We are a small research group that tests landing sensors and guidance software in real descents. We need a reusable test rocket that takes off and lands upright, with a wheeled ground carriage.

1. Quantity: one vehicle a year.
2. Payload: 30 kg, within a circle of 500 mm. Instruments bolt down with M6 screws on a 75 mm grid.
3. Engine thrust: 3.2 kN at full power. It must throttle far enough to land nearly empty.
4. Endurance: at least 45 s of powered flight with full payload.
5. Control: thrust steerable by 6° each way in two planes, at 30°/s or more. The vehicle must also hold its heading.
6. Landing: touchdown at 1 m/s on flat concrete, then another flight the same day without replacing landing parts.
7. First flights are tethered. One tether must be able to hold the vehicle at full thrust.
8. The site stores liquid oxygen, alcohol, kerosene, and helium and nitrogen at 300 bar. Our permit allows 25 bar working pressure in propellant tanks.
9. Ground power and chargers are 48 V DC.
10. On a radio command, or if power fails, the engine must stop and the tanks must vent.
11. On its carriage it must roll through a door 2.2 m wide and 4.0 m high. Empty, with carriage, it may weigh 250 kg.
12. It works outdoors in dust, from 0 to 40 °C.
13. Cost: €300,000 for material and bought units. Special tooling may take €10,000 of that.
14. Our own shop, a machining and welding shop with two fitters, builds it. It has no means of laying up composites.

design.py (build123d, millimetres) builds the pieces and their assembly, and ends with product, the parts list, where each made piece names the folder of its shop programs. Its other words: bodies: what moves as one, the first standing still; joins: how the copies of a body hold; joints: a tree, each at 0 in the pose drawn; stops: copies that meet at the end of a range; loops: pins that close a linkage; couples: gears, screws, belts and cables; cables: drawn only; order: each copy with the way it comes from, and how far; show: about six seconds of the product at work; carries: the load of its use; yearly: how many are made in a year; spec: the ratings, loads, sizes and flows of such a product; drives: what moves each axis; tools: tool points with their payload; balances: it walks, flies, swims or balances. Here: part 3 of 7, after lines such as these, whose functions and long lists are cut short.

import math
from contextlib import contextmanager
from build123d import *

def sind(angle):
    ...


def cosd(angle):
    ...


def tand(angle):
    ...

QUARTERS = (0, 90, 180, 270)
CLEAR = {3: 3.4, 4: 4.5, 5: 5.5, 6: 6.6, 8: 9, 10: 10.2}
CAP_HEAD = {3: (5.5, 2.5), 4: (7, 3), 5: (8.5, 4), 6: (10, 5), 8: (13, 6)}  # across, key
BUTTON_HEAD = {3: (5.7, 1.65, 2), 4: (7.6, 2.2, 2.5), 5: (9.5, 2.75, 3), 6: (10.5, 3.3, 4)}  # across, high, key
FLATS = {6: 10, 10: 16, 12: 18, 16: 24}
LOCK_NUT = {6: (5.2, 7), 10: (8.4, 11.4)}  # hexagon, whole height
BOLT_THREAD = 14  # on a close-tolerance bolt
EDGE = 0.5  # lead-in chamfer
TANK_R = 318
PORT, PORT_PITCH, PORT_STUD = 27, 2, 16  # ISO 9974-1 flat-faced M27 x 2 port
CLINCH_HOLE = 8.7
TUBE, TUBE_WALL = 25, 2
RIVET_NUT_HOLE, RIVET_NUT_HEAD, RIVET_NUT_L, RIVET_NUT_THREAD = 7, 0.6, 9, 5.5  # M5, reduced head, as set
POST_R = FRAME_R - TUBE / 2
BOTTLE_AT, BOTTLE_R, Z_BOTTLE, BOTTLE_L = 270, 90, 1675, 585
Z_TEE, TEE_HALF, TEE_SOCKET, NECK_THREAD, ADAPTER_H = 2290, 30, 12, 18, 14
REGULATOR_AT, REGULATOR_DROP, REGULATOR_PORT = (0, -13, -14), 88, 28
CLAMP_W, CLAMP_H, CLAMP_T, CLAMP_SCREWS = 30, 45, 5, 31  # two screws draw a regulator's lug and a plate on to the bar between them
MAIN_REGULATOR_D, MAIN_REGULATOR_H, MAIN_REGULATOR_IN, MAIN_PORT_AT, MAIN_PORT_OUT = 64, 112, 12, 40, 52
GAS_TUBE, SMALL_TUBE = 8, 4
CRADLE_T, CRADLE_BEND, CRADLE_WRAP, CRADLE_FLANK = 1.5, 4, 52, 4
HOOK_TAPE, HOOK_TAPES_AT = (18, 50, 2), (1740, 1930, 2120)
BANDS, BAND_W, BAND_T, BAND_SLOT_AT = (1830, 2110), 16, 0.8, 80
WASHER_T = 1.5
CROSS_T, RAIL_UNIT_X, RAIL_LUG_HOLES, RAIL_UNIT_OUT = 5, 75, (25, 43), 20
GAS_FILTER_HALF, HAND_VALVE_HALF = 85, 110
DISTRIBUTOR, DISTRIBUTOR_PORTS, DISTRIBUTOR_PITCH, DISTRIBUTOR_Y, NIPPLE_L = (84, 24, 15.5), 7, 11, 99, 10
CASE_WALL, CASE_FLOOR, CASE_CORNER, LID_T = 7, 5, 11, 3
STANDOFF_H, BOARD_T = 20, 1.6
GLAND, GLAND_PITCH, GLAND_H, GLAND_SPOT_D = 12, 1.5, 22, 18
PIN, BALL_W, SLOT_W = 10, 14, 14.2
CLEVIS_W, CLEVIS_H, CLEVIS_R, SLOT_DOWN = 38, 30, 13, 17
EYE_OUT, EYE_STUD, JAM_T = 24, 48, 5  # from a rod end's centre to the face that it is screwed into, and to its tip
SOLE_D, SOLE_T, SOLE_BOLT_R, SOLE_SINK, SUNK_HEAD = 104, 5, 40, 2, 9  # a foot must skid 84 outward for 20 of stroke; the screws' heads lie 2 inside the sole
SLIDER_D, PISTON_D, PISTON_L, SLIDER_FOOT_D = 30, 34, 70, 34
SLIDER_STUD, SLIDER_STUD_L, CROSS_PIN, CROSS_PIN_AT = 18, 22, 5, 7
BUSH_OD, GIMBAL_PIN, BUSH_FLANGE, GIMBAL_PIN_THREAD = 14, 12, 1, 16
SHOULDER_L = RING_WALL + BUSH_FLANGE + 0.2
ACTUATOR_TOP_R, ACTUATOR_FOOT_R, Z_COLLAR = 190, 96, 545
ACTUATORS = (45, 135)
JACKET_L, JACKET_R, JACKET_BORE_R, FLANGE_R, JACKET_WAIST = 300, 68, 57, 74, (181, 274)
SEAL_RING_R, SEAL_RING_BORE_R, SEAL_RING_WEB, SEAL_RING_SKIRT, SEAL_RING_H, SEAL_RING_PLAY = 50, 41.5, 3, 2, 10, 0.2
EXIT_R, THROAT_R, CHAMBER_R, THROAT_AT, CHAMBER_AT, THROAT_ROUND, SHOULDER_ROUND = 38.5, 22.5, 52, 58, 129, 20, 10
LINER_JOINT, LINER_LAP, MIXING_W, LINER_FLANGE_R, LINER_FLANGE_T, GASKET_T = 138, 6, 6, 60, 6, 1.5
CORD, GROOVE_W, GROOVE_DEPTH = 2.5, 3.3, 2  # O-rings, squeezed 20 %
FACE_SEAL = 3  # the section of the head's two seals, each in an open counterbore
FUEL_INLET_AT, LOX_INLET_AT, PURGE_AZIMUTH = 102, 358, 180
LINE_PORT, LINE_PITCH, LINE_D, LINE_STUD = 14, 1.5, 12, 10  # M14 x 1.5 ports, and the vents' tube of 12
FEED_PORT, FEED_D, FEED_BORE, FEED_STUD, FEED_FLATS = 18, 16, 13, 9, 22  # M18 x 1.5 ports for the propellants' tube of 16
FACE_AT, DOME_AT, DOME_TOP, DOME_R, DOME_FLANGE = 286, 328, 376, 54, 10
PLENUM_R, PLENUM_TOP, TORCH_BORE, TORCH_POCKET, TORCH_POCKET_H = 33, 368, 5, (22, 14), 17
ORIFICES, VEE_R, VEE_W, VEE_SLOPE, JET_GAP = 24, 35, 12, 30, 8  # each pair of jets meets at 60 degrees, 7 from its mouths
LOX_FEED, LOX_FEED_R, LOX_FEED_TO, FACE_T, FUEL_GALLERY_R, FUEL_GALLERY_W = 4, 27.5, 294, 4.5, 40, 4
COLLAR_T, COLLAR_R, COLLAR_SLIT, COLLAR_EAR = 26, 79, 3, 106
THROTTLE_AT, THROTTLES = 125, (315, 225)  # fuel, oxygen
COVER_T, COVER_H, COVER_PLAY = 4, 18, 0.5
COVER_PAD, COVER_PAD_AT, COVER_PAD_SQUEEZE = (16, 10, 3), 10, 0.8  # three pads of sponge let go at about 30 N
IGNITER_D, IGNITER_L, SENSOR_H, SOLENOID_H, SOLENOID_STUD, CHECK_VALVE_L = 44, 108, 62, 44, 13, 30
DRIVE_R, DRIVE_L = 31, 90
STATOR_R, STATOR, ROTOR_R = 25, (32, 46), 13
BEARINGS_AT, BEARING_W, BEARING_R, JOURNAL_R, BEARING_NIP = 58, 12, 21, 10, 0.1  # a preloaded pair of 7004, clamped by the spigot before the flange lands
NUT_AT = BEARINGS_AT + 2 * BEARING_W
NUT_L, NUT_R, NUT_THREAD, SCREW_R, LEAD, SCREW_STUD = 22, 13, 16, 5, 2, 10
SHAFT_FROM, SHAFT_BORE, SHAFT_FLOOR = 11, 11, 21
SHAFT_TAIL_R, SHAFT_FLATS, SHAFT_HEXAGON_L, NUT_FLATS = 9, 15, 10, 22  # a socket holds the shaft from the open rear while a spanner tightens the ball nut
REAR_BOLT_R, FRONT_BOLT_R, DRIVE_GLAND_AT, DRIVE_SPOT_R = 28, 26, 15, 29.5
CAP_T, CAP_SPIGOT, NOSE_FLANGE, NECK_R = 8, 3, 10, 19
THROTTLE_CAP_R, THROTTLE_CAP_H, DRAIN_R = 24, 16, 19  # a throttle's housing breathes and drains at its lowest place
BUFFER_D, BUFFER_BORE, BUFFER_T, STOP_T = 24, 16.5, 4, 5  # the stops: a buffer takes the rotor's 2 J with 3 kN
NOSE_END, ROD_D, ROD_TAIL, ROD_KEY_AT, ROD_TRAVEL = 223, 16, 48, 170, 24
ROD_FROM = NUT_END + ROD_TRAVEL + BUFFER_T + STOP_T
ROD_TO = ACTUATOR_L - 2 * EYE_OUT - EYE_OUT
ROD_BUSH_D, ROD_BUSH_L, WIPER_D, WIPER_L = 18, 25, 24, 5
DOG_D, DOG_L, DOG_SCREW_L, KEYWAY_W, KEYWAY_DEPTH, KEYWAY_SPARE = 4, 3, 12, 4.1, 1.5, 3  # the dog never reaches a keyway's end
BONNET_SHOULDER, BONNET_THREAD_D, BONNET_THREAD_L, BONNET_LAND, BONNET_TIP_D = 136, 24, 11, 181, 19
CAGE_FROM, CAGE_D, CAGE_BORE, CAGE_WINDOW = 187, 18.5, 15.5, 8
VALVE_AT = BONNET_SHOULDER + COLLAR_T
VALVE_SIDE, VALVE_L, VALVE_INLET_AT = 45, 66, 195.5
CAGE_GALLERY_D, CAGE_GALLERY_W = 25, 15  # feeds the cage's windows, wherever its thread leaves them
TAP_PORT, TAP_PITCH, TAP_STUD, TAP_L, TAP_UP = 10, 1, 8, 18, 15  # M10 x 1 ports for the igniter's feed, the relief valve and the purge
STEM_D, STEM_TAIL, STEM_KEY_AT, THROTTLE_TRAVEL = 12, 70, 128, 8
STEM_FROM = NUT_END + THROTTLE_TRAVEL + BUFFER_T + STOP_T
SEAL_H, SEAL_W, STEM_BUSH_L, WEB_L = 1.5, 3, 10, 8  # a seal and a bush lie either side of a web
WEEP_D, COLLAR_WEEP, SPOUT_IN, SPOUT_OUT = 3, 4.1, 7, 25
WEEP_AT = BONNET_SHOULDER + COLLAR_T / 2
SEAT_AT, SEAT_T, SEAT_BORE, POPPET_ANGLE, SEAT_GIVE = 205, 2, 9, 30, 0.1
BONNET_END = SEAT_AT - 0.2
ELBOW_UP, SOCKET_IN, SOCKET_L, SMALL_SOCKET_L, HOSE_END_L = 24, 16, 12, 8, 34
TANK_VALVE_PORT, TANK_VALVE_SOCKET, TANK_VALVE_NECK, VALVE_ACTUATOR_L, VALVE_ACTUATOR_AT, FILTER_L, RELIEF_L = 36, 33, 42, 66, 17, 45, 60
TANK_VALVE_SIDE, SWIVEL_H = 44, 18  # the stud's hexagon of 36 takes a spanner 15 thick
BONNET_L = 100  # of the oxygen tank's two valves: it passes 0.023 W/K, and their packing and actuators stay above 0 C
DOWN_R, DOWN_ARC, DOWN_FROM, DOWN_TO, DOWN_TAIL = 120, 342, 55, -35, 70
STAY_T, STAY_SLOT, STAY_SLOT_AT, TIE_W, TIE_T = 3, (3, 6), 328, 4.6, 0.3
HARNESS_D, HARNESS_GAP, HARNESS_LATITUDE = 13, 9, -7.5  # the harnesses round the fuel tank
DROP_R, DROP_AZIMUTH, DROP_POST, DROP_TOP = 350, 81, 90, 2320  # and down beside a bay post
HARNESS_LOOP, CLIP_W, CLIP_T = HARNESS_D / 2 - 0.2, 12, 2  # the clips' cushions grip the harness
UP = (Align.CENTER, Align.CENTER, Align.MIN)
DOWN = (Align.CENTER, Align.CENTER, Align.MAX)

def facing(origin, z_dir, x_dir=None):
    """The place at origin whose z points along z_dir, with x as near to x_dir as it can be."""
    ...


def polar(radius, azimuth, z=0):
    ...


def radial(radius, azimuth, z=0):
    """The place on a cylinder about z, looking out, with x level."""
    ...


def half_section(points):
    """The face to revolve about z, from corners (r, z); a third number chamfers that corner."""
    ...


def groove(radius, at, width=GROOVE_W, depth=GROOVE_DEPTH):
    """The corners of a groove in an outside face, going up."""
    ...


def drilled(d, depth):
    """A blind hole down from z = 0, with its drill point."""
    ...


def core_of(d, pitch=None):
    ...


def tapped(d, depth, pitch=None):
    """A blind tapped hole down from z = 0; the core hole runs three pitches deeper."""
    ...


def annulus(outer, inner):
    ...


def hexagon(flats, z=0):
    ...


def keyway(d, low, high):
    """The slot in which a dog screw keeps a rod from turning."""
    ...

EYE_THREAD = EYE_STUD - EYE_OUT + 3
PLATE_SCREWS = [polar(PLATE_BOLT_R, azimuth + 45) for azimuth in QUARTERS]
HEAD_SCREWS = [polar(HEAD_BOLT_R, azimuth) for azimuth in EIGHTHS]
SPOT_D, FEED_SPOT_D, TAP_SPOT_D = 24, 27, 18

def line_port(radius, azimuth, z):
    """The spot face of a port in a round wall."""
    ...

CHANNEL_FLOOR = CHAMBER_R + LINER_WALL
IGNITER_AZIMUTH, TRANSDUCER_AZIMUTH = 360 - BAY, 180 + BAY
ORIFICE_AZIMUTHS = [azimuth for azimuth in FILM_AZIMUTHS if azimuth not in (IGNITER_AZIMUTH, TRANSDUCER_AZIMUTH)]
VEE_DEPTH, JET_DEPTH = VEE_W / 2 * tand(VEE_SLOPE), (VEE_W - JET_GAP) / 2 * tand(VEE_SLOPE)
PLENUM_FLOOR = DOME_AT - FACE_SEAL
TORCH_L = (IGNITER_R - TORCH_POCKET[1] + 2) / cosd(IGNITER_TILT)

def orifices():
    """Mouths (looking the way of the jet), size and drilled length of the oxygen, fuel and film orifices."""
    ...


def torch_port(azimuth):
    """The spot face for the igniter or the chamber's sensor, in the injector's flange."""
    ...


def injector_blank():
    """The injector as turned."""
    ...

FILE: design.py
def make_injector():
    """Twenty-two pairs of jets leave the flanks of a ring groove. The torch fires straight through solid brass into the middle; no joint lies between oxygen and fuel"""
    with BuildPart() as injector:
        add(injector_blank())
        revolve(half_section([(VEE_R - VEE_W / 2, FACE_AT), (VEE_R + VEE_W / 2, FACE_AT), (VEE_R, FACE_AT + VEE_DEPTH)]), Axis.Z, mode=Mode.SUBTRACT)
        with Locations(*HEAD_SCREWS):
            Hole(CLEAR[6] / 2, DOME_TOP)
        with Locations(*[polar(LOX_FEED_R, azimuth, PLENUM_FLOOR) for azimuth in ORIFICE_AZIMUTHS]):
            add(drilled(LOX_FEED, PLENUM_FLOOR - LOX_FEED_TO), mode=Mode.SUBTRACT)
        for mouths, d, length in orifices():
            with Locations(*mouths):
                Hole(d / 2, length)
        with Locations(torch_port(IGNITER_AZIMUTH), torch_port(TRANSDUCER_AZIMUTH)):
            Cylinder(SPOT_D / 2, 10, align=UP, mode=Mode.SUBTRACT)
            add(tapped(LINE_PORT, LINE_STUD + 3, LINE_PITCH), mode=Mode.SUBTRACT)
            Hole(TORCH_BORE / 2, TORCH_L)
    return injector.part


def make_dome():
    """The oxygen's plenum, with its inlet and a port for the purge."""
    with BuildPart() as dome:
        revolve(half_section([(PLENUM_R, DOME_AT), (FLANGE_R, DOME_AT, EDGE), (FLANGE_R, DOME_AT + DOME_FLANGE, EDGE), (DOME_R, DOME_AT + DOME_FLANGE),
                              (DOME_R, DOME_TOP, 1), (0, DOME_TOP), (0, PLENUM_TOP), (PLENUM_R, PLENUM_TOP)]), Axis.Z)
        with Locations(*HEAD_SCREWS):
            Hole(CLEAR[6] / 2, DOME_TOP)
        with Locations(*[screw + Vector(0, 0, DOME_TOP) for screw in PLATE_SCREWS]):
            add(tapped(6, 14), mode=Mode.SUBTRACT)
        for azimuth, spot_d, port in ((270, FEED_SPOT_D, FEED_PORT), (PURGE_AZIMUTH, TAP_SPOT_D, TAP_PORT)):
            with Locations(line_port(DOME_R, azimuth, LOX_INLET_AT)):
                Cylinder(spot_d / 2, 5, align=UP, mode=Mode.SUBTRACT)
                Hole(port / 2, DOME_R - PLENUM_R + 1)
    return dome.part


COLLAR_EAR_W, COLLAR_SCREW_AT = 16, 96


def make_engine_collar():
    """A slit clamp under the jacket's shoulder, with two forks for the actuators and two seats for the throttles."""
    with BuildPart() as collar:
        with BuildSketch() as outline:
            Circle(COLLAR_R)
            for azimuth in ACTUATORS:
                Rectangle(CLEVIS_W, ACTUATOR_FOOT_R + CLEVIS_R, azimuth + 180, align=(Align.CENTER, Align.MIN))
            for azimuth in THROTTLES:
                Rectangle(2 * NECK_R + 4, THROTTLE_AT, azimuth + 180, align=(Align.CENTER, Align.MIN))
                with Locations(polar(THROTTLE_AT, azimuth)):
                    Circle(NECK_R + 2)
            Rectangle(2 * COLLAR_EAR_W, COLLAR_EAR, align=(Align.CENTER, Align.MIN))
            fillet([v for v in outline.vertices() if abs(math.hypot(v.X, v.Y) - COLLAR_R) < 0.01 and abs(v.Y) > 1], 5.5)
            for azimuth in ACTUATORS:
                with Locations(polar(ACTUATOR_FOOT_R + 10, azimuth)):
                    RectangleRounded(SLOT_W, 2 * (SLOT_DOWN + 10), 5.5, azimuth, mode=Mode.SUBTRACT)
            Circle(JACKET_R, mode=Mode.SUBTRACT)
            Rectangle(COLLAR_SLIT, 2 * COLLAR_EAR, align=(Align.CENTER, Align.MIN), mode=Mode.SUBTRACT)
        extrude(amount=COLLAR_T / 2, both=True)
        with Locations(*[polar(THROTTLE_AT, azimuth) for azimuth in THROTTLES]):
            Hole(BONNET_THREAD_D / 2 + 0.25)
        with Locations(*[radial(THROTTLE_AT + NECK_R + 2, azimuth) for azimuth in THROTTLES]):  # each throttle's weep runs out here
            Hole(COLLAR_WEEP / 2, NECK_R)
        with Locations(*[facing(polar(ACTUATOR_FOOT_R, azimuth), polar(1, azimuth + 90)) for azimuth in ACTUATORS]):
            Hole(PIN / 2, CLEVIS_W / 2 + 1)
        with Locations(facing((COLLAR_EAR_W, COLLAR_SCREW_AT, 0), (1, 0, 0))):
            Hole(CLEAR[6] / 2, COLLAR_EAR_W)
            Hole(6 / 2, 2 * COLLAR_EAR_W)
    return collar.part


def cover_pad(inner):
    """A pad as it lies in the cover's rim."""
    width, height, thick = COVER_PAD
    with BuildPart() as pad:
        with BuildSketch(Plane.XY.offset(COVER_PAD_AT)):
            add(annulus(JACKET_R - COVER_PAD_SQUEEZE + thick, inner))
            Rectangle(width, 2 * JACKET_R, align=(Align.CENTER, Align.MAX), mode=Mode.INTERSECT)
        extrude(amount=height / 2, both=True)
    return pad.part


def make_nozzle_cover():
    """Pushed over the nozzle between flights; three pads in its rim grip, and the air passes between them."""
    bore, outer, pocket = JACKET_R + COVER_PLAY, JACKET_R + COVER_PLAY + COVER_T, cover_pad(JACKET_R)
    with BuildPart() as cover:
        revolve(half_section([(0, -COVER_T), (outer, -COVER_T, 1), (outer, COVER_H, 1), (bore, COVER_H, 1), (bore, 0), (0, 0)]), Axis.Z)
        with PolarLocations(0, 3):
            add(pocket, mode=Mode.SUBTRACT)
        with BuildSketch(Plane.XY.offset(-COVER_T)):
            with Locations(polar(outer, -40)):
                SlotOverall(44, 26, 50)
        extrude(amount=COVER_T)
    return cover.part


# ================================================================ linear drive: actuators and throttles
REAR_SCREWS = [polar(REAR_BOLT_R, azimuth + 45) for azimuth in QUARTERS]
FRONT_SCREWS = [polar(FRONT_BOLT_R, azimuth + 45) for azimuth in QUARTERS]
DRIVE_GLAND = radial(DRIVE_SPOT_R, 90, DRIVE_GLAND_AT)


def make_drive_housing():
    web = BEARINGS_AT - 5
    with BuildPart() as housing:
        revolve(half_section([(STATOR_R + 0.025, 0, EDGE), (DRIVE_R, 0, EDGE), (DRIVE_R, DRIVE_L, EDGE), (BEARING_R, DRIVE_L, EDGE), (BEARING_R, BEARINGS_AT),
                              (BEARING_R - 2.5, BEARINGS_AT), (BEARING_R - 2.5, web), (STATOR_R - 1, web), (STATOR_R - 1, STATOR[1]), (STATOR_R + 0.025, STATOR[1])]), Axis.Z)
        with Locations(*[facing(screw, (0, 0, -1)) for screw in REAR_SCREWS]):
            add(tapped(3, 8), mode=Mode.SUBTRACT)
        with Locations(*[screw + Vector(0, 0, DRIVE_L) for screw in FRONT_SCREWS]):
            add(tapped(4, 12), mode=Mode.SUBTRACT)
        with Locations(DRIVE_GLAND):
            Cylinder(GLAND_SPOT_D / 2, 5, align=UP, mode=Mode.SUBTRACT)
            Hole(GLAND / 2, 8)
    return housing.part


SHAFT_END, NUT_SOCKET = NUT_AT - 0.5, 11


def shaft_blank():
    """The rotor shaft as turned."""
    seat, journal, magnets = ROTOR_R - 0.015, JOURNAL_R + 0.003, (STATOR[0] - 2, STATOR[1] + 2)
    with BuildPart() as blank:
        revolve(half_section([(0, SHAFT_FROM + 2), (3.05, SHAFT_FROM + 2), (3.05, SHAFT_FROM), (SHAFT_TAIL_R, SHAFT_FROM, EDGE), (SHAFT_TAIL_R, magnets[0]), (seat, magnets[0], EDGE), (seat, magnets[1]),
                              (ROTOR_R + 2, magnets[1]), (ROTOR_R + 2, magnets[1] + 4), (ROTOR_R - 0.5, magnets[1] + 4), (ROTOR_R - 0.5, BEARINGS_AT),
                              (journal, BEARINGS_AT), (journal, SHAFT_END, EDGE), (0, SHAFT_END)]), Axis.Z)
        with Locations((0, 0, SHAFT_END)):
            add(drilled(SHAFT_BORE, SHAFT_END - SHAFT_FLOOR), mode=Mode.SUBTRACT)
            add(tapped(NUT_THREAD, NUT_SOCKET, 1), mode=Mode.SUBTRACT)
    return blank.part


def make_rotor_shaft():
    """Hollow, for the travelling screw; the ball nut is screwed into its nose and clamps the bearings. Its tail is a hexagon"""
    with BuildPart() as shaft:
        add(shaft_blank())
        with BuildSketch(Plane.XY.offset(SHAFT_FROM)):
            Circle(ROTOR_R)
            RegularPolygon(SHAFT_FLATS / 2, 6, major_radius=False, mode=Mode.SUBTRACT)
        extrude(amount=SHAFT_HEXAGON_L, mode=Mode.SUBTRACT)
    return shaft.part


def make_actuator_cap():
    with BuildPart() as cap:
        revolve(half_section([(PIN / 2, CAP_SPIGOT), (PIN / 2, -EYE_OUT), (11, -EYE_OUT, EDGE), (18, -CAP_T), (DRIVE_R, -CAP_T, 1), (DRIVE_R, 0), (STATOR_R - 0.02, 0),
                              (STATOR_R - 0.02, CAP_SPIGOT, EDGE)]), Axis.Z)
        with Locations(*REAR_SCREWS):
            Hole(CLEAR[3] / 2)
    return cap.part


DRAIN = facing(polar(DRAIN_R, 0, -THROTTLE_CAP_H), (0, 0, -1))


def make_throttle_cap():
    with BuildPart() as cap:
        revolve(half_section([(0, CAP_SPIGOT), (0, -THROTTLE_CAP_H), (THROTTLE_CAP_R, -THROTTLE_CAP_H, EDGE), (THROTTLE_CAP_R, -CAP_T), (DRIVE_R, -CAP_T, 1), (DRIVE_R, 0),
                              (STATOR_R - 0.02, 0), (STATOR_R - 0.02, CAP_SPIGOT, EDGE)]), Axis.Z)
        with Locations(*REAR_SCREWS):
            Hole(CLEAR[3] / 2)
        with Locations(DRAIN):
            Hole(5 / 2, 8)
            Hole(core_of(5) / 2)
    return cap.part


NUT_ROOM_R = NUT_R + 1
NOSE_ROOF, BONNET_ROOF = ROD_FROM + BUFFER_T + ROD_TRAVEL, STEM_FROM + 2


def drive_flange(bore, roof):
    """The corners that the actuator's nose and the throttle's bonnet share: the room for nut and stops, the spigot on the bearings, and the flange."""
    back = DRIVE_L + BEARING_NIP
    return [(bore, roof), (NUT_ROOM_R, roof), (NUT_ROOM_R, NUT_AT + 3), (BEARING_R - 2.5, NUT_AT + 3), (BEARING_R - 2.5, NUT_AT), (BEARING_R - 0.03, NUT_AT, EDGE),
            (BEARING_R - 0.03, back), (DRIVE_R, back), (DRIVE_R, DRIVE_L + NOSE_FLANGE, 1), (NECK_R, DRIVE_L + NOSE_FLANGE)]


def make_actuator_nose():
    bush, bore = NOSE_END - WIPER_L - ROD_BUSH_L, ROD_D / 2 + 0.5
    with BuildPart() as nose:
        revolve(half_section([*drive_flange(bore, NOSE_ROOF), (NECK_R, NOSE_END, 3), (WIPER_D / 2, NOSE_END, EDGE), (WIPER_D / 2, NOSE_END - WIPER_L),
                              (ROD_BUSH_D / 2, NOSE_END - WIPER_L, EDGE), (ROD_BUSH_D / 2, bush), (bore, bush)]), Axis.Z)
        with Locations(*FRONT_SCREWS):
            Hole(CLEAR[4] / 2, NOSE_END)
        with Locations(radial(NECK_R, 90, ROD_KEY_AT)):
            Hole(6 / 2, NECK_R)
    return nose.part


BONNET_THREAD, WEB = (VALVE_AT, VALVE_AT + BONNET_THREAD_L), (WEEP_AT - WEB_L / 2, WEEP_AT + WEB_L / 2)
STEM_GLAND_R, BONNET_GLAND_R, WEB_BORE = STEM_D / 2 + SEAL_H, BONNET_TIP_D / 2 + SEAL_H, STEM_D + 0.2


def make_throttle_bonnet():
    """What passes the upper stem seal weeps overboard ahead of the lower one; the room over the ball nut is closed above, and breathes through the cap.
    Its tip is a cage that keeps the seat in place when the cold has shrunk it."""
    shank, land, tip, cage = BONNET_THREAD_D / 2, BONNET_GLAND_R - 0.05, BONNET_TIP_D / 2 - 0.03, CAGE_BORE / 2
    low, high = WEB[0] - SEAL_W - STEM_BUSH_L, WEB[1] + SEAL_W + STEM_BUSH_L
    with BuildPart() as bonnet:
        revolve(half_section([*drive_flange(cage, BONNET_ROOF), (NECK_R, BONNET_SHOULDER, EDGE), (shank, BONNET_SHOULDER), *groove(shank, WEEP_AT, 5, 1.1), *groove(shank, VALVE_AT - 3, 3, 1.1),
                              (shank, BONNET_THREAD[1] - 1), (land, BONNET_THREAD[1]), (land, BONNET_LAND), (tip, BONNET_LAND), (tip, CAGE_FROM - 1), (CAGE_D / 2, CAGE_FROM),
                              (CAGE_D / 2, BONNET_END), (cage, BONNET_END), (cage, high + 1), (STEM_GLAND_R, high), (STEM_GLAND_R, WEB[1]), (WEB_BORE / 2, WEB[1]),
                              (WEB_BORE / 2, WEB[0]), (STEM_GLAND_R, WEB[0]), (STEM_GLAND_R, low), (cage, low - 1)]), Axis.Z)
        with Locations(*[radial(0, azimuth, VALVE_INLET_AT) for azimuth in (0, 90)]):
            Hole(CAGE_WINDOW / 2)
        with Locations(radial(0, 0, WEEP_AT)):
            Hole(WEEP_D / 2)
        with Locations(*FRONT_SCREWS):
            Hole(CLEAR[4] / 2, NOSE_END)
        with Locations(radial(NECK_R, 90, STEM_KEY_AT)):
            Hole(6 / 2, NECK_R)
    return bonnet.part


def make_stop_washer():
    """Clamped between the ball screw's shoulder and its rod or stem; it carries the buffers"""
    return bush(BUFFER_D, CLEAR[6], STOP_T)


ROD_KEYWAY = (ROD_KEY_AT - ROD_TRAVEL - KEYWAY_SPARE, ROD_KEY_AT + ROD_TRAVEL + KEYWAY_SPARE)
STEM_KEYWAY = (STEM_KEY_AT - KEYWAY_SPARE, STEM_KEY_AT + THROTTLE_TRAVEL + KEYWAY_SPARE)


def make_push_rod():
    slot, radius = keyway(ROD_D, *ROD_KEYWAY), ROD_D / 2 - 0.02
    with BuildPart() as rod:
        revolve(half_section([(0, ROD_FROM), (radius, ROD_FROM, EDGE), (radius, ROD_TO, EDGE), (0, ROD_TO)]), Axis.Z)
        with Locations(facing((0, 0, ROD_FROM), (0, 0, -1))):
            add(tapped(6, SCREW_STUD + 2), mode=Mode.SUBTRACT)
        with Locations((0, 0, ROD_TO)):
            add(tapped(PIN, EYE_THREAD), mode=Mode.SUBTRACT)
        add(slot, mode=Mode.SUBTRACT)
    return rod.part


SEAT_THROAT = SEAT_BORE / 2 + SEAT_GIVE * tand(POPPET_ANGLE)
SEAT_MOUTH = SEAT_THROAT + SEAT_T * tand(POPPET_ANGLE)


def make_poppet():
    """Stem and cone in one; the cone leads it through the seals, which its keyway never reaches"""
    slot, radius = keyway(STEM_D, *STEM_KEYWAY), STEM_D / 2 - 0.03
    cone = lambda r: (r, SEAT_AT + (SEAT_MOUTH - r) / tand(POPPET_ANGLE))
    with BuildPart() as poppet:
        revolve(half_section([(0, STEM_FROM), (radius, STEM_FROM, EDGE), cone(radius), cone(2), (0, cone(2)[1])]), Axis.Z)
        with Locations(facing((0, 0, STEM_FROM), (0, 0, -1))):
            add(tapped(6, SCREW_STUD + 2), mode=Mode.SUBTRACT)
        add(slot, mode=Mode.SUBTRACT)
    return poppet.part


def make_valve_seat():
    """It gives a tenth; the cone then lands on the body's edge, which takes whatever more the drive gives"""
    outer = BONNET_TIP_D / 2 + 0.04
    return turned([(SEAT_MOUTH, 0), (outer, 0), (outer, SEAT_T), (SEAT_THROAT, SEAT_T)])


TAP_PORTS = [radial(VALVE_SIDE / 2, azimuth, VALVE_INLET_AT - VALVE_AT) for azimuth in (90, 270)]
VALVE_SOCKET, VALVE_CORE, VALVE_GLAND, VALVE_FLOOR, OUTLET_THREAD = 13, 16, BONNET_LAND + SEAL_W + 0.3 - VALVE_AT, SEAT_AT + SEAT_T - VALVE_AT, 12

def make_valve_body():
    """Liquid enters at the side and leaves at the top. Its pressure would open the poppet with 100 N; the servo board shuts it with 400 N."""
    core, outlet = core_of(BONNET_THREAD_D, LINE_PITCH) / 2, core_of(FEED_PORT, LINE_PITCH) / 2
    with BuildPart() as body:
        with BuildSketch():
            RectangleRounded(VALVE_SIDE, VALVE_SIDE, 5)
        extrude(amount=VALVE_L)
        revolve(half_section([(0, 0), (BONNET_THREAD_D / 2, 0), (BONNET_THREAD_D / 2, VALVE_SOCKET), (core, VALVE_SOCKET), (core, VALVE_CORE), (BONNET_GLAND_R, VALVE_CORE + 1),
                              (BONNET_GLAND_R, VALVE_GLAND), (BONNET_TIP_D / 2, VALVE_GLAND),
                              (BONNET_TIP_D / 2, VALVE_FLOOR), (SEAT_BORE / 2, VALVE_FLOOR), (SEAT_BORE / 2, VALVE_L - OUTLET_THREAD - 3), (outlet, VALVE_L - OUTLET_THREAD - 3),
                              (outlet, VALVE_L - OUTLET_THREAD), (FEED_PORT / 2, VALVE_L - OUTLET_THREAD), (FEED_PORT / 2, VALVE_L), (0, VALVE_L)]), Axis.Z, mode=Mode.SUBTRACT)
        with Locations((0, 0, VALVE_INLET_AT - VALVE_AT)):
            Cylinder(CAGE_GALLERY_D / 2, CAGE_GALLERY_W, mode=Mode.SUBTRACT)
        with Locations(radial(VALVE_SIDE / 2, 0, VALVE_INLET_AT - VALVE_AT)):
            Hole(FEED_PORT / 2, VALVE_SIDE / 2 - 2)
        with Locations(*TAP_PORTS):
            Hole(TAP_PORT / 2, VALVE_SIDE / 2 - 7)
    return body.part


# ================================================================ standard parts
def shank(d, length):
    return Solid.revolve(half_section([(0, 0), (d / 2, 0), (d / 2, -length, EDGE), (0, -length)]), 360, Axis.Z)


def cap_screw(d, length):
    across, key = CAP_HEAD[d]
    with BuildPart() as screw:
        revolve(half_section([(0, 0), (across / 2, 0), (across / 2, d, d / 10), (0, d)]), Axis.Z)
        add(shank(d, length))
        extrude(hexagon(key, d), 0.55 * d, dir=(0, 0, -1), mode=Mode.SUBTRACT)
    return screw.part


def button_screw(d, length):
    across, high, key = BUTTON_HEAD[d]
    with BuildPart() as screw:
        revolve(half_section([(0, 0), (across / 2, 0), (across / 2, 0.2 * high), (0.4 * across, 0.65 * high), (0.26 * across, high), (0, high)]), Axis.Z)
        add(shank(d, length))
        extrude(hexagon(key, high), 0.6 * high, dir=(0, 0, -1), mode=Mode.SUBTRACT)
    return screw.part


def hexagon_bolt(d, length):
    """Close-tolerance: its ground shank fills the reamed holes, and only its end is threaded."""
    plain, ground = BOLT_THREAD - length, d / 2 - 0.01
    with BuildPart() as bolt:
        extrude(hexagon(FLATS[d]), 0.64 * d, dir=(0, 0, 1))
        revolve(half_section([(0, 0), (ground, 0), (ground, plain), (d / 2, plain), (d / 2, -length, EDGE), (0, -length)]), Axis.Z)
    return bolt.part


def thin_nut(d):
    with BuildPart() as nut:
        extrude(hexagon(FLATS[d]), d / 2, dir=(0, 0, 1))
        Hole(d / 2)
    return nut.part


def make_eye_nut():
    with BuildPart() as nut:
        extrude(hexagon(FLATS[16]), 14.8, dir=(0, 0, 1))
        Hole(16 / 2)
    return nut.part


def lock_nut(d):
    with BuildPart() as nut:
        extrude(hexagon(FLATS[d]), LOCK_NUT[d][0], dir=(0, 0, 1))
        Cylinder(0.46 * FLATS[d], LOCK_NUT[d][1], align=UP)
        Hole(d / 2)
    return nut.part


def o_ring(bore, cord):
    with BuildPart() as ring:
        Torus((bore + cord) / 2, cord / 2)
    return ring.part


def lip_seal(inner, outer, width):
    """A PTFE cup between two radii, open toward +z; its spring presses both lips a tenth into their faces."""
    middle, half, heel, lip = (inner + outer) / 2, (outer - inner) / 2, 0.3 * width - width / 2, 0.3
    side = [(half - 0.05, 0.05 - width / 2), (half + 0.1, 0.4 * width), (half + 0.1 - lip, 0.4 * width), (half - lip, heel)]
    return turned([*[(middle + r, z) for r, z in side], *[(middle - r, z) for r, z in side[::-1]]])


def face_seal(inner):
    """A PTFE cup round a bore, open toward the axis, on z = 0; its spring presses both lips a tenth into their faces."""
    outer, heel, half, lip = inner + FACE_SEAL - 0.05, inner + 0.7 * FACE_SEAL, FACE_SEAL / 2, 0.3
    side = [(outer, half - 0.05), (inner + 0.3, half + 0.1), (inner + 0.3, half + 0.1 - lip), (heel, half - lip)]
    return turned([*[(r, half + z) for r, z in side], *[(r, half - z) for r, z in side[::-1]]])


def turned(corners):
    with BuildPart() as part:
        revolve(half_section(corners), Axis.Z)
    return part.part


def bush(outer, bore, length):
    return turned([(bore / 2, 0), (outer / 2, 0), (outer / 2, length), (bore / 2, length)])


def make_screw_m3x6():
    return cap_screw(3, 6)


def make_screw_m3x8():
    return button_screw(3, 8)


def make_screw_m3x10():
    return button_screw(3, 10)


def make_screw_m3x14():
    return cap_screw(3, 14)


def make_screw_m4x8():
    return button_screw(4, 8)


def make_sole_screw():
    """Countersunk; its origin is the top of its head."""
    with BuildPart() as screw:
        revolve(half_section([(0, 0), (SUNK_HEAD / 2, 0), (2, 2 - SUNK_HEAD / 2), (2, -8, EDGE), (0, -8)]), Axis.Z)
        extrude(hexagon(2.5), 1.5, dir=(0, 0, -1), mode=Mode.SUBTRACT)
    return screw.part


def make_screw_m4x20():
    return cap_screw(4, 20)


def make_screw_m5x8():
    return button_screw(5, 8)


def make_screw_m5x10():
    return button_screw(5, 10)


def make_screw_m5x12():
    return button_screw(5, 12)


def make_screw_m5x20():
    return cap_screw(5, 20)


def make_screw_m5x25():
    return cap_screw(5, 25)


def make_screw_m5x30():
    return cap_screw(5, 30)


def make_screw_m5x35():
    return cap_screw(5, 35)


def make_screw_m6x10():
    return button_screw(6, 10)


def make_screw_m6x12():
    return button_screw(6, 12)


def make_screw_m6x20():
    return cap_screw(6, 20)


def make_screw_m6x30():
    return cap_screw(6, 30)


def make_screw_m6x35():
    return button_screw(6, 35)


def make_screw_m6x40():
    return cap_screw(6, 40)


def make_screw_m6x50():
    return cap_screw(6, 50)


def make_screw_m6x60():
    return cap_screw(6, 60)


def make_screw_m8x12():
    return cap_screw(8, 12)


def make_screw_m8x45():
    return cap_screw(8, 45)


def make_screw_m8x55():
    return cap_screw(8, 55)


def make_valve_nut():
    return thin_nut(10)


def make_bolt_m10x40():
    return hexagon_bolt(10, 40)


def make_bolt_m10x50():
    return hexagon_bolt(10, 50)


def make_bolt_m10x80():
    return hexagon_bolt(10, 80)


def make_lock_nut_m6():
    return lock_nut(6)


def make_lock_nut_m10():
    return lock_nut(10)


def make_jam_nut_m10():
    return thin_nut(10)


def make_switch_nut():
    return thin_nut(12)


def make_piston_o_ring():
    return o_ring(PISTON_D - 2 * GROOVE_DEPTH, CORD)


def make_liner_o_ring():
    return o_ring(2 * (SEAL_RING_R + GROOVE_DEPTH - CORD), CORD)


def make_saddle_o_ring():
    return o_ring(2 * (JACKET_BORE_R - GROOVE_DEPTH), CORD)


def make_liner_gasket():
    return bush(2 * CHANNEL_FLOOR, 2 * CHAMBER_R, GASKET_T)


def make_fuel_seal():
    return face_seal(LINER_FLANGE_R)


def make_plenum_seal():
    return face_seal(PLENUM_R)


def make_cover_pad():
    return cover_pad(JACKET_R - COVER_PAD_SQUEEZE)


def make_bonnet_seal():
    return lip_seal(BONNET_TIP_D / 2, BONNET_GLAND_R, SEAL_W)


def make_stem_seal():
    return lip_seal(STEM_D / 2, STEM_GLAND_R, SEAL_W)


def make_stem_bush():
    return bush(2 * STEM_GLAND_R + 0.05, STEM_D + 0.04, STEM_BUSH_L)


def make_buffer():
    return bush(BUFFER_D, BUFFER_BORE, BUFFER_T)


def make_clinch_nut():
    return turned([(3, -0.9), (CLINCH_HOLE / 2, -0.9), (CLINCH_HOLE / 2, 0), (5.5, 0), (5.5, 4), (3, 4)])


def make_rivet_nut():
    """As set in a wall of 2, with its neck folded behind it."""
    body, collar = RIVET_NUT_HOLE / 2, 0.675 * RIVET_NUT_HOLE
    return turned([(2.5, -RIVET_NUT_L), (body, -RIVET_NUT_L), (body, -TUBE_WALL - 1.3), (collar, -TUBE_WALL - 1.3), (collar, -TUBE_WALL), (body, -TUBE_WALL), (body, 0), (3.95, 0),
                   (3.95, RIVET_NUT_HEAD), (2.8, RIVET_NUT_HEAD), (2.8, RIVET_NUT_THREAD - RIVET_NUT_L), (2.5, RIVET_NUT_THREAD - RIVET_NUT_L)])


def make_dowel():
    """A slotted spring pin, as driven in."""
    with BuildPart() as pin:
        extrude(annulus(CROSS_PIN / 2 + 0.02, CROSS_PIN / 2 - 1), (SLIDER_D - 2) / 2, both=True)
        Box(0.6, CROSS_PIN, SLIDER_D, align=(Align.CENTER, Align.MIN, Align.CENTER), mode=Mode.SUBTRACT)
    return pin.part


def make_line_tie():
    """Round the downcomer, which is its origin, and through the stay's slot."""
    with BuildPart() as tie:
        with BuildSketch():
            for grown, mode in ((TIE_T, Mode.ADD), (0, Mode.SUBTRACT)):
                radius, back = FEED_D / 2 + grown, STAY_SLOT_AT + STAY_SLOT[0] / 2 - DOWN_ARC - grown
                touch = (-radius * sind(27), radius * cosd(27))
                with BuildSketch(mode=mode):
                    with BuildLine():
                        ThreePointArc(touch, (radius, 0), (touch[0], -touch[1]))
                        Polyline((touch[0], -touch[1]), (back, -2.5 - grown), (back, 2.5 + grown), touch)
                    make_face()
        extrude(amount=TIE_W / 2, both=True)
    return tie.part


def make_tank_clip():
    """Its foot is bonded to the fuel tank, which lies toward -y."""
    with BuildPart() as clip:
        with BuildSketch():
            add(annulus(HARNESS_LOOP + CLIP_T, HARNESS_LOOP))
            with Locations((0, -HARNESS_LOOP - 1)):
                Rectangle(HARNESS_D + 5, HARNESS_GAP, align=(Align.CENTER, Align.MAX))
        extrude(amount=CLIP_W / 2, both=True)
        with Locations((0, -TANK_R - HARNESS_GAP)):
            Sphere(TANK_R, mode=Mode.SUBTRACT)
    return clip.part


def make_post_clip():
    """Its foot is bonded to the side of a bay post, whose axis is its origin."""
    loop = Pos(0, POST_R) * Rot(0, 0, DROP_AZIMUTH - DROP_POST) * Pos(0, -DROP_R)
    root = (loop * Pos(HARNESS_LOOP + CLIP_T / 2, 0)).position
    with BuildPart() as clip:
        with BuildSketch():
            add(loop * annulus(HARNESS_LOOP + CLIP_T, HARNESS_LOOP))
            Polygon((root.X, root.Y + 1), (root.X, root.Y - 1), (-TUBE / 2, -10), (-TUBE / 2, 10), (-TUBE / 2 - 2, 10), (-TUBE / 2 - 2, -8), align=None)
        extrude(amount=CLIP_W / 2, both=True)
    return clip.part


def make_hook_tape():
    with BuildPart() as tape:
        Box(*HOOK_TAPE, align=UP)
    return tape.part


def make_penny_washer():
    return bush(25, 5.3, WASHER_T)


def make_dog_screw():
    with BuildPart() as screw:
        revolve(half_section([(0, 0), (3, 0), (3, DOG_L - DOG_SCREW_L, EDGE), (DOG_D / 2, DOG_L - DOG_SCREW_L), (DOG_D / 2, -DOG_SCREW_L), (0, -DOG_SCREW_L)]), Axis.Z)
        extrude(hexagon(3), 3.5, dir=(0, 0, -1), mode=Mode.SUBTRACT)
    return screw.part


def make_shoulder_screw():
    """ISO 7379; its origin is the shoulder's end."""
    with BuildPart() as screw:
        revolve(half_section([(0, 0), (GIMBAL_PIN / 2 - 0.01, 0), (GIMBAL_PIN / 2 - 0.01, SHOULDER_L), (9, SHOULDER_L), (9, SHOULDER_L + 9, 1), (0, SHOULDER_L + 9)]), Axis.Z)
        add(shank(10, GIMBAL_PIN_THREAD))
        extrude(hexagon(6, SHOULDER_L + 9), 5, dir=(0, 0, -1), mode=Mode.SUBTRACT)
    return screw.part


def make_gimbal_bush():
    bore, flange = GIMBAL_PIN / 2 + 0.02, BUSH_FLANGE - 0.04
    return turned([(bore, -11), (BUSH_OD / 2 + 0.02, -11, 0.3), (BUSH_OD / 2 + 0.02, 0), (10, 0), (10, flange), (bore, flange)])


def make_standoff():
    with BuildPart() as standoff:
        extrude(hexagon(5.5), STANDOFF_H, dir=(0, 0, 1))
        add(shank(3, CASE_FLOOR))
        with Locations((0, 0, STANDOFF_H)):
            Hole(3 / 2, 8)
    return standoff.part


def make_slot_nut():
    with BuildPart() as nut:
        Box(16, 11, 4, align=DOWN)
        Hole(5 / 2)
    return nut.part


def make_cable_gland():
    with BuildPart() as gland:
        extrude(hexagon(15), 3.5, dir=(0, 0, 1))
        revolve(half_section([(0, -8), (GLAND / 2, -8), (GLAND / 2, 5.5), (8.3, 5.5), (8.3, 17), (6, GLAND_H), (0, GLAND_H)]), Axis.Z)
        Hole(7 / 2)
    return gland.part


# ================================================================ bottles, valves and fittings
def make_helium_bottle():
    """Carbon over an aluminium liner, 10.5 litres."""
    wall, neck, shoulder = 6, 20, BOTTLE_L - BOTTLE_R - 40
    with BuildPart() as bottle:
        for radius, mode in ((BOTTLE_R, Mode.ADD), (BOTTLE_R - wall, Mode.SUBTRACT)):
            with BuildSketch(Plane.XZ):
                with Locations((0, (BOTTLE_R + shoulder) / 2)):
                    SlotCenterToCenter(shoulder - BOTTLE_R, 2 * radius, 90)
                split(bisect_by=Plane.YZ)
            revolve(axis=Axis.Z, mode=mode)
        with Locations((0, 0, BOTTLE_L)):
            Cylinder(neck, 45, align=DOWN)
            Hole(NECK_THREAD / 2, 60)
    return bottle.part


def make_bottle_band():
    """A stainless band, lined with rubber where it lies on the bottle, with its lock at the back."""
    inner = BOTTLE_R + CRADLE_T
    with BuildPart() as band:
        with BuildSketch():
            add(annulus(inner + BAND_T, BOTTLE_R))
            with BuildSketch(mode=Mode.SUBTRACT):
                Circle(inner)
                Polygon((0, 0), *[polar(3 * inner, side * (CRADLE_WRAP + 8)) for side in (-1, 1)], align=None, mode=Mode.INTERSECT)
            with Locations((0, inner + 3)):
                Rectangle(24, 8)
        extrude(amount=BAND_W / 2, both=True)
    return band.part


def make_neck_adapter():
    """Its side plug holds a burst disc backed with fusible metal, which nothing can shut off from the bottle."""
    with BuildPart() as adapter:
        extrude(hexagon(27), ADAPTER_H, dir=(0, 0, 1))
        add(shank(NECK_THREAD, 14))
        extrude(radial(12, 180, ADAPTER_H / 2) * hexagon(11), 10, dir=(0, 1, 0))
        with Locations((0, 0, ADAPTER_H)):
            Hole(LINE_PORT / 2, LINE_STUD + 2)
        Hole(2.5)
    return adapter.part


def make_bottle_tee():
    rise = Z_TEE - Z_BOTTLE - BOTTLE_L
    with BuildPart() as tee:
        extrude(hexagon(19, ADAPTER_H), 4, dir=(0, 0, 1))
        with Locations((0, 0, ADAPTER_H)):
            Cylinder(8, rise - ADAPTER_H, align=UP)
            add(shank(LINE_PORT, LINE_STUD))
        with Locations(radial(0, 90, rise)):
            Cylinder(8.5, 2 * TEE_HALF)
            Hole(3)
        for azimuth in (90, 270):
            extrude(radial(TEE_HALF - TEE_SOCKET, azimuth, rise) * hexagon(19), TEE_SOCKET, dir=polar(1, azimuth))
        with Locations(radial(TEE_HALF, 90, rise), radial(TEE_HALF, 270, rise)):
            Hole(GAS_TUBE / 2, TEE_SOCKET)
        Hole(2.5, rise)
    return tee.part


def make_union():
    """Straight, with a ferrule for tube of 16 and a stud for an M18 x 1.5 port."""
    with BuildPart() as union:
        extrude(hexagon(FEED_FLATS), 7, dir=(0, 0, 1))
        Cylinder(10, SOCKET_IN, align=UP)
        extrude(hexagon(FEED_FLATS, SOCKET_IN - 4), SOCKET_L + 4, dir=(0, 0, 1))
        add(shank(FEED_PORT, FEED_STUD))
        Hole(FEED_BORE / 2)
        with Locations((0, 0, SOCKET_IN + SOCKET_L)):
            Hole(FEED_D / 2, SOCKET_L)
    return union.part


ELBOW_MOUTH = radial(SOCKET_IN + SOCKET_L, 90, ELBOW_UP)


def make_elbow():
    """As the union, with its ferrule toward +x."""
    with BuildPart() as elbow:
        extrude(hexagon(FEED_FLATS), 10, dir=(0, 0, 1))
        Cylinder(10, ELBOW_UP + 10.5, align=UP)
        add(shank(FEED_PORT, FEED_STUD))
        with Locations(radial(0, 90, ELBOW_UP)):
            Cylinder(9.5, SOCKET_IN, align=UP)
        extrude(ELBOW_MOUTH * hexagon(FEED_FLATS), SOCKET_L + 4, dir=(-1, 0, 0))
        Hole(FEED_BORE / 2, ELBOW_UP + 7)
        with Locations(ELBOW_MOUTH):
            Hole(FEED_D / 2, SOCKET_L)
            Hole(FEED_BORE / 2 - 0.2, SOCKET_IN + SOCKET_L)
    return elbow.part


GAS_ELBOW_MOUTH = radial(SOCKET_IN + SOCKET_L, 90, SOCKET_IN)


def make_gas_elbow():
    """Its stub goes into a valve's ferrule, whose mouth is its origin."""
    with BuildPart() as elbow:
        Cylinder(GAS_TUBE / 2, 2 * SOCKET_L)
        with Locations((0, 0, SOCKET_IN)):
            Box(14, 14, 14)
        with Locations(GAS_ELBOW_MOUTH):
            Cylinder(6, SOCKET_IN + SOCKET_L, align=DOWN)
        extrude(GAS_ELBOW_MOUTH * hexagon(14), SOCKET_L, dir=(-1, 0, 0))
        Hole(GAS_TUBE / 2 - 1, SOCKET_IN + 4)
        with Locations(GAS_ELBOW_MOUTH):
            Hole(GAS_TUBE / 2, SOCKET_L)
            Hole(GAS_TUBE / 2 - 1.2, SOCKET_IN + SOCKET_L)
    return elbow.part


def make_hose_coupling():
    """Joins the downcomer to its hose."""
    with BuildPart() as coupling:
        extrude(hexagon(FEED_FLATS, -SOCKET_L), 3 * SOCKET_L, dir=(0, 0, 1))
        Hole(FEED_BORE / 2)
        with Locations((0, 0, -SOCKET_L), (0, 0, 2 * SOCKET_L)):
            Hole(FEED_D / 2, SOCKET_L)
    return coupling.part


def make_hose_end():
    """Swaged on a propellant hose; its stub goes into a ferrule, whose mouth is its origin."""
    return turned([(FEED_BORE / 2, -SOCKET_L), (FEED_D / 2, -SOCKET_L), (FEED_D / 2, 6), (11.5, 6, 1), (11.5, HOSE_END_L, 1), (FEED_BORE / 2, HOSE_END_L)])


VALVE_MOUTH, VENT_MOUTH = (radial(TANK_VALVE_SOCKET + SOCKET_L, azimuth, TANK_VALVE_PORT) for azimuth in (90, 270))
STEM_SEAT = radial(TANK_VALVE_NECK, 0, TANK_VALVE_PORT)  # where the actuator sits: close by the body, or at the end of a level or an upright bonnet
LEVEL_SEAT, UPRIGHT_SEAT = radial(TANK_VALVE_SIDE / 2 + BONNET_L, 0, TANK_VALVE_PORT), Pos(0, 0, TANK_VALVE_PORT + TANK_VALVE_SIDE / 2 + BONNET_L)


def ball_valve(tube, seat):
    """A ball valve with a ferrule toward +x. Its M27 x 2 stud swivels: the hexagon is tightened while the valve is held to its heading."""
    with BuildPart() as valve:
        extrude(hexagon(36), SWIVEL_H, dir=(0, 0, 1))
        with BuildSketch(Plane.XY.offset(SWIVEL_H)):
            RectangleRounded(TANK_VALVE_SIDE, TANK_VALVE_SIDE, 6)
        extrude(amount=TANK_VALVE_PORT + TANK_VALVE_SIDE / 2 - SWIVEL_H)
        add(shank(PORT, PORT_STUD))
        with Locations(seat * Pos(0, 0, 10)):
            Cylinder(13, (seat.position - Vector(0, 0, TANK_VALVE_PORT)).length + 10, align=DOWN)
        extrude(radial(20, 90, TANK_VALVE_PORT) * hexagon(tube + 10), TANK_VALVE_SOCKET + SOCKET_L - 20, dir=(1, 0, 0))
        Hole(8, TANK_VALVE_PORT + 8)
        with Locations(VALVE_MOUTH):
            Hole(tube / 2, SOCKET_L)
            Hole(tube / 2 - 1, TANK_VALVE_SOCKET + SOCKET_L)
    return valve.part


def three_way_valve(seat):
    """As the tank valve, with a third port toward -x: helium goes in while it is driven, and the tank vents when it is not."""
    with BuildPart() as valve:
        add(ball_valve(GAS_TUBE, seat))
        extrude(radial(20, 270, TANK_VALVE_PORT) * hexagon(22), TANK_VALVE_SOCKET + SOCKET_L - 20, dir=(-1, 0, 0))
        with Locations(VENT_MOUTH):
            Hole(LINE_D / 2, SOCKET_L)
    return valve.part


def make_tank_valve():
    return ball_valve(FEED_D, STEM_SEAT)


def make_oxygen_valve():
    return ball_valve(FEED_D, LEVEL_SEAT)


def make_pressure_valve():
    return three_way_valve(STEM_SEAT)


def make_oxygen_vent_valve():
    return three_way_valve(UPRIGHT_SEAT)


def stud_fitting(d, stud, flats, corners):
    """A hexagon on a stud, with a round body of these corners above it."""
    with BuildPart() as fitting:
        extrude(hexagon(flats), 8, dir=(0, 0, 1))
        revolve(half_section([(0, 8), *corners, (0, corners[-1][1])]), Axis.Z)
        add(shank(d, stud))
    return fitting.part


def make_tank_relief_valve():
    with BuildPart() as valve:
        add(stud_fitting(LINE_PORT, LINE_STUD, 19, [(9, 8), (9, RELIEF_L - SOCKET_L - 4), (8, RELIEF_L - SOCKET_L - 4), (8, RELIEF_L - SOCKET_L)]))
        extrude(hexagon(19, RELIEF_L), SOCKET_L, dir=(0, 0, -1))
        with Locations((0, 0, RELIEF_L)):
            Hole(LINE_D / 2, SOCKET_L)
    return valve.part


def make_fill_coupling():
    """The oxygen tank's: a plug."""
    return stud_fitting(LINE_PORT, LINE_STUD, 19, [(9, 8), (9, 22), (7, 24), (7, 30), (8, 31), (8, 35), (7, 36), (7, 46, 1)])


def make_fuel_coupling():
    """The fuel tank's: a socket of another size, so that neither tank takes the other's hose"""
    with BuildPart() as coupling:
        add(stud_fitting(LINE_PORT, LINE_STUD, 19, [(9, 8), (9, 20), (11.5, 20, 1), (11.5, 44, 1)]))
        with Locations((0, 0, 44)):
            Hole(10 / 2, 18)
    return coupling.part


def make_line_relief_valve():
    return stud_fitting(TAP_PORT, TAP_STUD, 14, [(6.5, 8), (6.5, 28, 1)])


TAP_MOUTH = radial(TAP_L, 90, TAP_UP)


def make_tap_union():
    """A swivel elbow, with its ferrule toward +x."""
    with BuildPart() as union:
        add(stud_fitting(TAP_PORT, TAP_STUD, 14, [(5.5, 8), (5.5, TAP_UP + 6.5, 1)]))
        with Locations(TAP_MOUTH):
            Cylinder(5, TAP_L, align=DOWN)
            Hole(SMALL_TUBE / 2, SMALL_SOCKET_L)
            Hole(2.5 / 2, TAP_L)
        Hole(3 / 2, TAP_UP + 2)
    return union.part


def make_check_valve():
    with BuildPart() as valve:
        add(stud_fitting(TAP_PORT, TAP_STUD, 14, [(6.5, 8), (6.5, CHECK_VALVE_L - 8), (5.5, CHECK_VALVE_L - 8), (5.5, CHECK_VALVE_L, 1)]))
        with Locations((0, 0, CHECK_VALVE_L)):
            Hole(SMALL_TUBE / 2, SMALL_SOCKET_L)
    return valve.part


def make_breather():
    return stud_fitting(5, 5, 8, [(3.5, 8), (3.5, 11, 1)])


PILOT_PORT = facing((42, VALVE_ACTUATOR_AT - TANK_VALVE_PORT, 52), (1, 0, 0))


def make_tank_valve_actuator():
    """Its origin is its seat on the valve's neck."""
    with BuildPart() as actuator:
        with BuildSketch():
            with Locations((0, VALVE_ACTUATOR_AT - TANK_VALVE_PORT)):
                RectangleRounded(84, 68, 12)
        extrude(amount=VALVE_ACTUATOR_L)
        chamfer(actuator.edges().group_by(Axis.Z)[-1], 4)
        Hole(13, 10)
        with Locations((0, 0, VALVE_ACTUATOR_L)):
            Cylinder(6, 10, align=UP)
    return actuator.part


def make_tank_valve_indicator():
    with BuildPart() as indicator:
        with Locations((0, 0, VALVE_ACTUATOR_L)):
            Cylinder(19, 16, align=UP)
            fillet(indicator.edges().group_by(Axis.Z)[-1], 7)
            Hole(6, 10)
    return indicator.part


def make_outlet_filter():
    with BuildPart() as strainer:
        extrude(hexagon(41), FILTER_L, dir=(0, 0, 1))
        add(shank(PORT, PORT_STUD))
        Hole(8)
        with Locations((0, 0, FILTER_L)):
            Hole(PORT / 2, PORT_STUD + 3)
    return strainer.part


def solenoid():
    """A small valve that stands on a blind M10 x 1 stud; a lock nut sets the way that it points."""
    with BuildPart() as valve:
        extrude(hexagon(19), 14, dir=(0, 0, 1))
        revolve(half_section([(0, 14), (14, 14), (14, SOLENOID_H, 2), (0, SOLENOID_H)]), Axis.Z)
        add(shank(10, SOLENOID_STUD))
    return valve.part


def make_roll_jet():
    """Helium enters at the top, and leaves by the nozzle toward +x."""
    with BuildPart() as jet:
        add(solenoid())
        with Locations(radial(0, 90, 7)):
            Cone(3, 5.5, 22, align=UP)
        with Locations(radial(22, 90, 7)):
            Hole(2.5, 8)
    return jet.part


SOLENOID_INLET, SOLENOID_OUTLET = Pos(0, 0, SOLENOID_H + NIPPLE_L), radial(TAP_L, 90, 7)


def make_igniter_valve():
    """Its inlet is on top, and its outlet toward +x."""
    with BuildPart() as valve:
        add(solenoid())
        with Locations(SOLENOID_INLET, SOLENOID_OUTLET):
            Cylinder(5, TAP_L, align=DOWN)
            Hole(SMALL_TUBE / 2, SMALL_SOCKET_L)
    return valve.part


def make_charging_valve():
    with BuildPart() as valve:
        extrude(hexagon(11), 5, dir=(0, 0, 1))
        Cylinder(4, 14, align=UP)
        add(shank(8, 7))
    return valve.part


CLAMP_HOLES = [radial(TUBE / 2 + CLAMP_T, 0, side * CLAMP_SCREWS / 2) for side in (-1, 1)]


def bar_lug(low, high):
    """A regulator's lug, which lies on the outer face of a bar that runs along x."""
    with BuildPart() as lug:
        with Locations((0, -(TUBE + CLAMP_T) / 2, low)):
            Box(CLAMP_W, CLAMP_T, high - low, align=UP)
        with Locations(*CLAMP_HOLES):
            Hole(CLEAR[5] / 2, CLAMP_T)
    return lug.part


MAIN_MOUTHS = [Pos(0, MAIN_REGULATOR_IN) * radial(MAIN_PORT_OUT, azimuth, MAIN_PORT_AT) for azimuth in (90, 270)]
MAIN_GAUGE_PORT = Pos(0, MAIN_REGULATOR_IN) * radial(MAIN_REGULATOR_D / 2 + NIPPLE_L, 270, 75)
TEE_MOUTHS = [Pos(REGULATOR_AT) * radial(REGULATOR_PORT, azimuth, -REGULATOR_DROP) for azimuth in (90, 270)]
TEE_GAUGE_PORT = Pos(REGULATOR_AT) * radial(9 + NIPPLE_L, 180, -REGULATOR_DROP)


def make_main_regulator():
    """Brass, standing on its lug; the oxygen tank's cold takes the most helium."""
    radius, foot = MAIN_REGULATOR_D / 2, 26
    with BuildPart() as regulator:
        add(bar_lug(-CLAMP_H / 2, foot + 2))
        with Locations((0, MAIN_REGULATOR_IN)):
            add(turned([(0, foot), (radius, foot, 1), *groove(radius, 56, 2, 1), (radius, MAIN_REGULATOR_H, 10), (0, MAIN_REGULATOR_H)]))
        with Locations(MAIN_GAUGE_PORT):
            Cylinder(3.5, 2 * NIPPLE_L, align=DOWN)
        with Locations(*MAIN_MOUTHS):
            Hole(7, MAIN_PORT_OUT)
    return regulator.part


def make_main_regulator_ports():
    """Its inlet is toward +x."""
    with BuildPart() as ports:
        with Locations(Pos(0, MAIN_REGULATOR_IN) * radial(0, 90, MAIN_PORT_AT)):
            Cylinder(7, 2 * MAIN_PORT_OUT)
        for mouth in MAIN_MOUTHS:
            extrude(mouth * hexagon(17), 14, dir=(-mouth.position.X, 0, 0))
        with Locations(*MAIN_MOUTHS):
            Hole(GAS_TUBE / 2, SOCKET_L)
    return ports.part


def make_regulator():
    """Brass, hanging from its lug."""
    with BuildPart() as regulator:
        add(bar_lug(REGULATOR_AT[2] - 16, CLAMP_H / 2))
        with Locations(REGULATOR_AT):
            add(turned([(0, -14), (15, -14, 2), (15, -50, 2), (11, -50), (11, -62), (8, -62), (8, -52), (0, -52)]))
    return regulator.part


def make_regulator_tee():
    """Its inlet is toward +x."""
    with BuildPart() as tee:
        with Locations(Pos(REGULATOR_AT) * Pos(0, 0, -REGULATOR_DROP)):
            Cylinder(8, REGULATOR_DROP - 52, align=UP)
            with Locations(radial(0, 90)):
                Cylinder(9, 2 * REGULATOR_PORT)
        with Locations(TEE_GAUGE_PORT):
            Cylinder(3.5, 9 + NIPPLE_L, align=DOWN)
        with Locations(*TEE_MOUTHS):
            Hole(GAS_TUBE / 2, SOCKET_L)
    return tee.part


def rail_mouth(along):
    return facing((0, along, RAIL_UNIT_OUT), (0, along, 0))


def rail_unit(corners):
    """A round unit that lies along y before a cross rail, on a lug with two screws, with a ferrule at each end."""
    with BuildPart() as unit:
        with Locations(Pos(0, 0, RAIL_UNIT_OUT) * Rot(-90, 0, 0)):
            add(Solid.revolve(half_section(corners), 360, Axis.Z))
        with Locations((RAIL_LUG_HOLES[-1] / 2, 0, 0)):
            Box(RAIL_LUG_HOLES[-1] + 16, 20, 3, align=UP)
        Box(12, 20, RAIL_UNIT_OUT, align=UP)
        with Locations(*[(x, 0, 0) for x in RAIL_LUG_HOLES]):
            Hole(CLEAR[5] / 2, 3)
        with Locations(rail_mouth(corners[0][1]), rail_mouth(corners[-1][1])):
            Hole(GAS_TUBE / 2, SOCKET_L)
    return unit.part


def make_helium_filter():
    half = GAS_FILTER_HALF
    return rail_unit([(0, -half), (8, -half), (8, -62), (17, -62, 2), (17, 62, 2), (8, 62), (8, half), (0, half)])
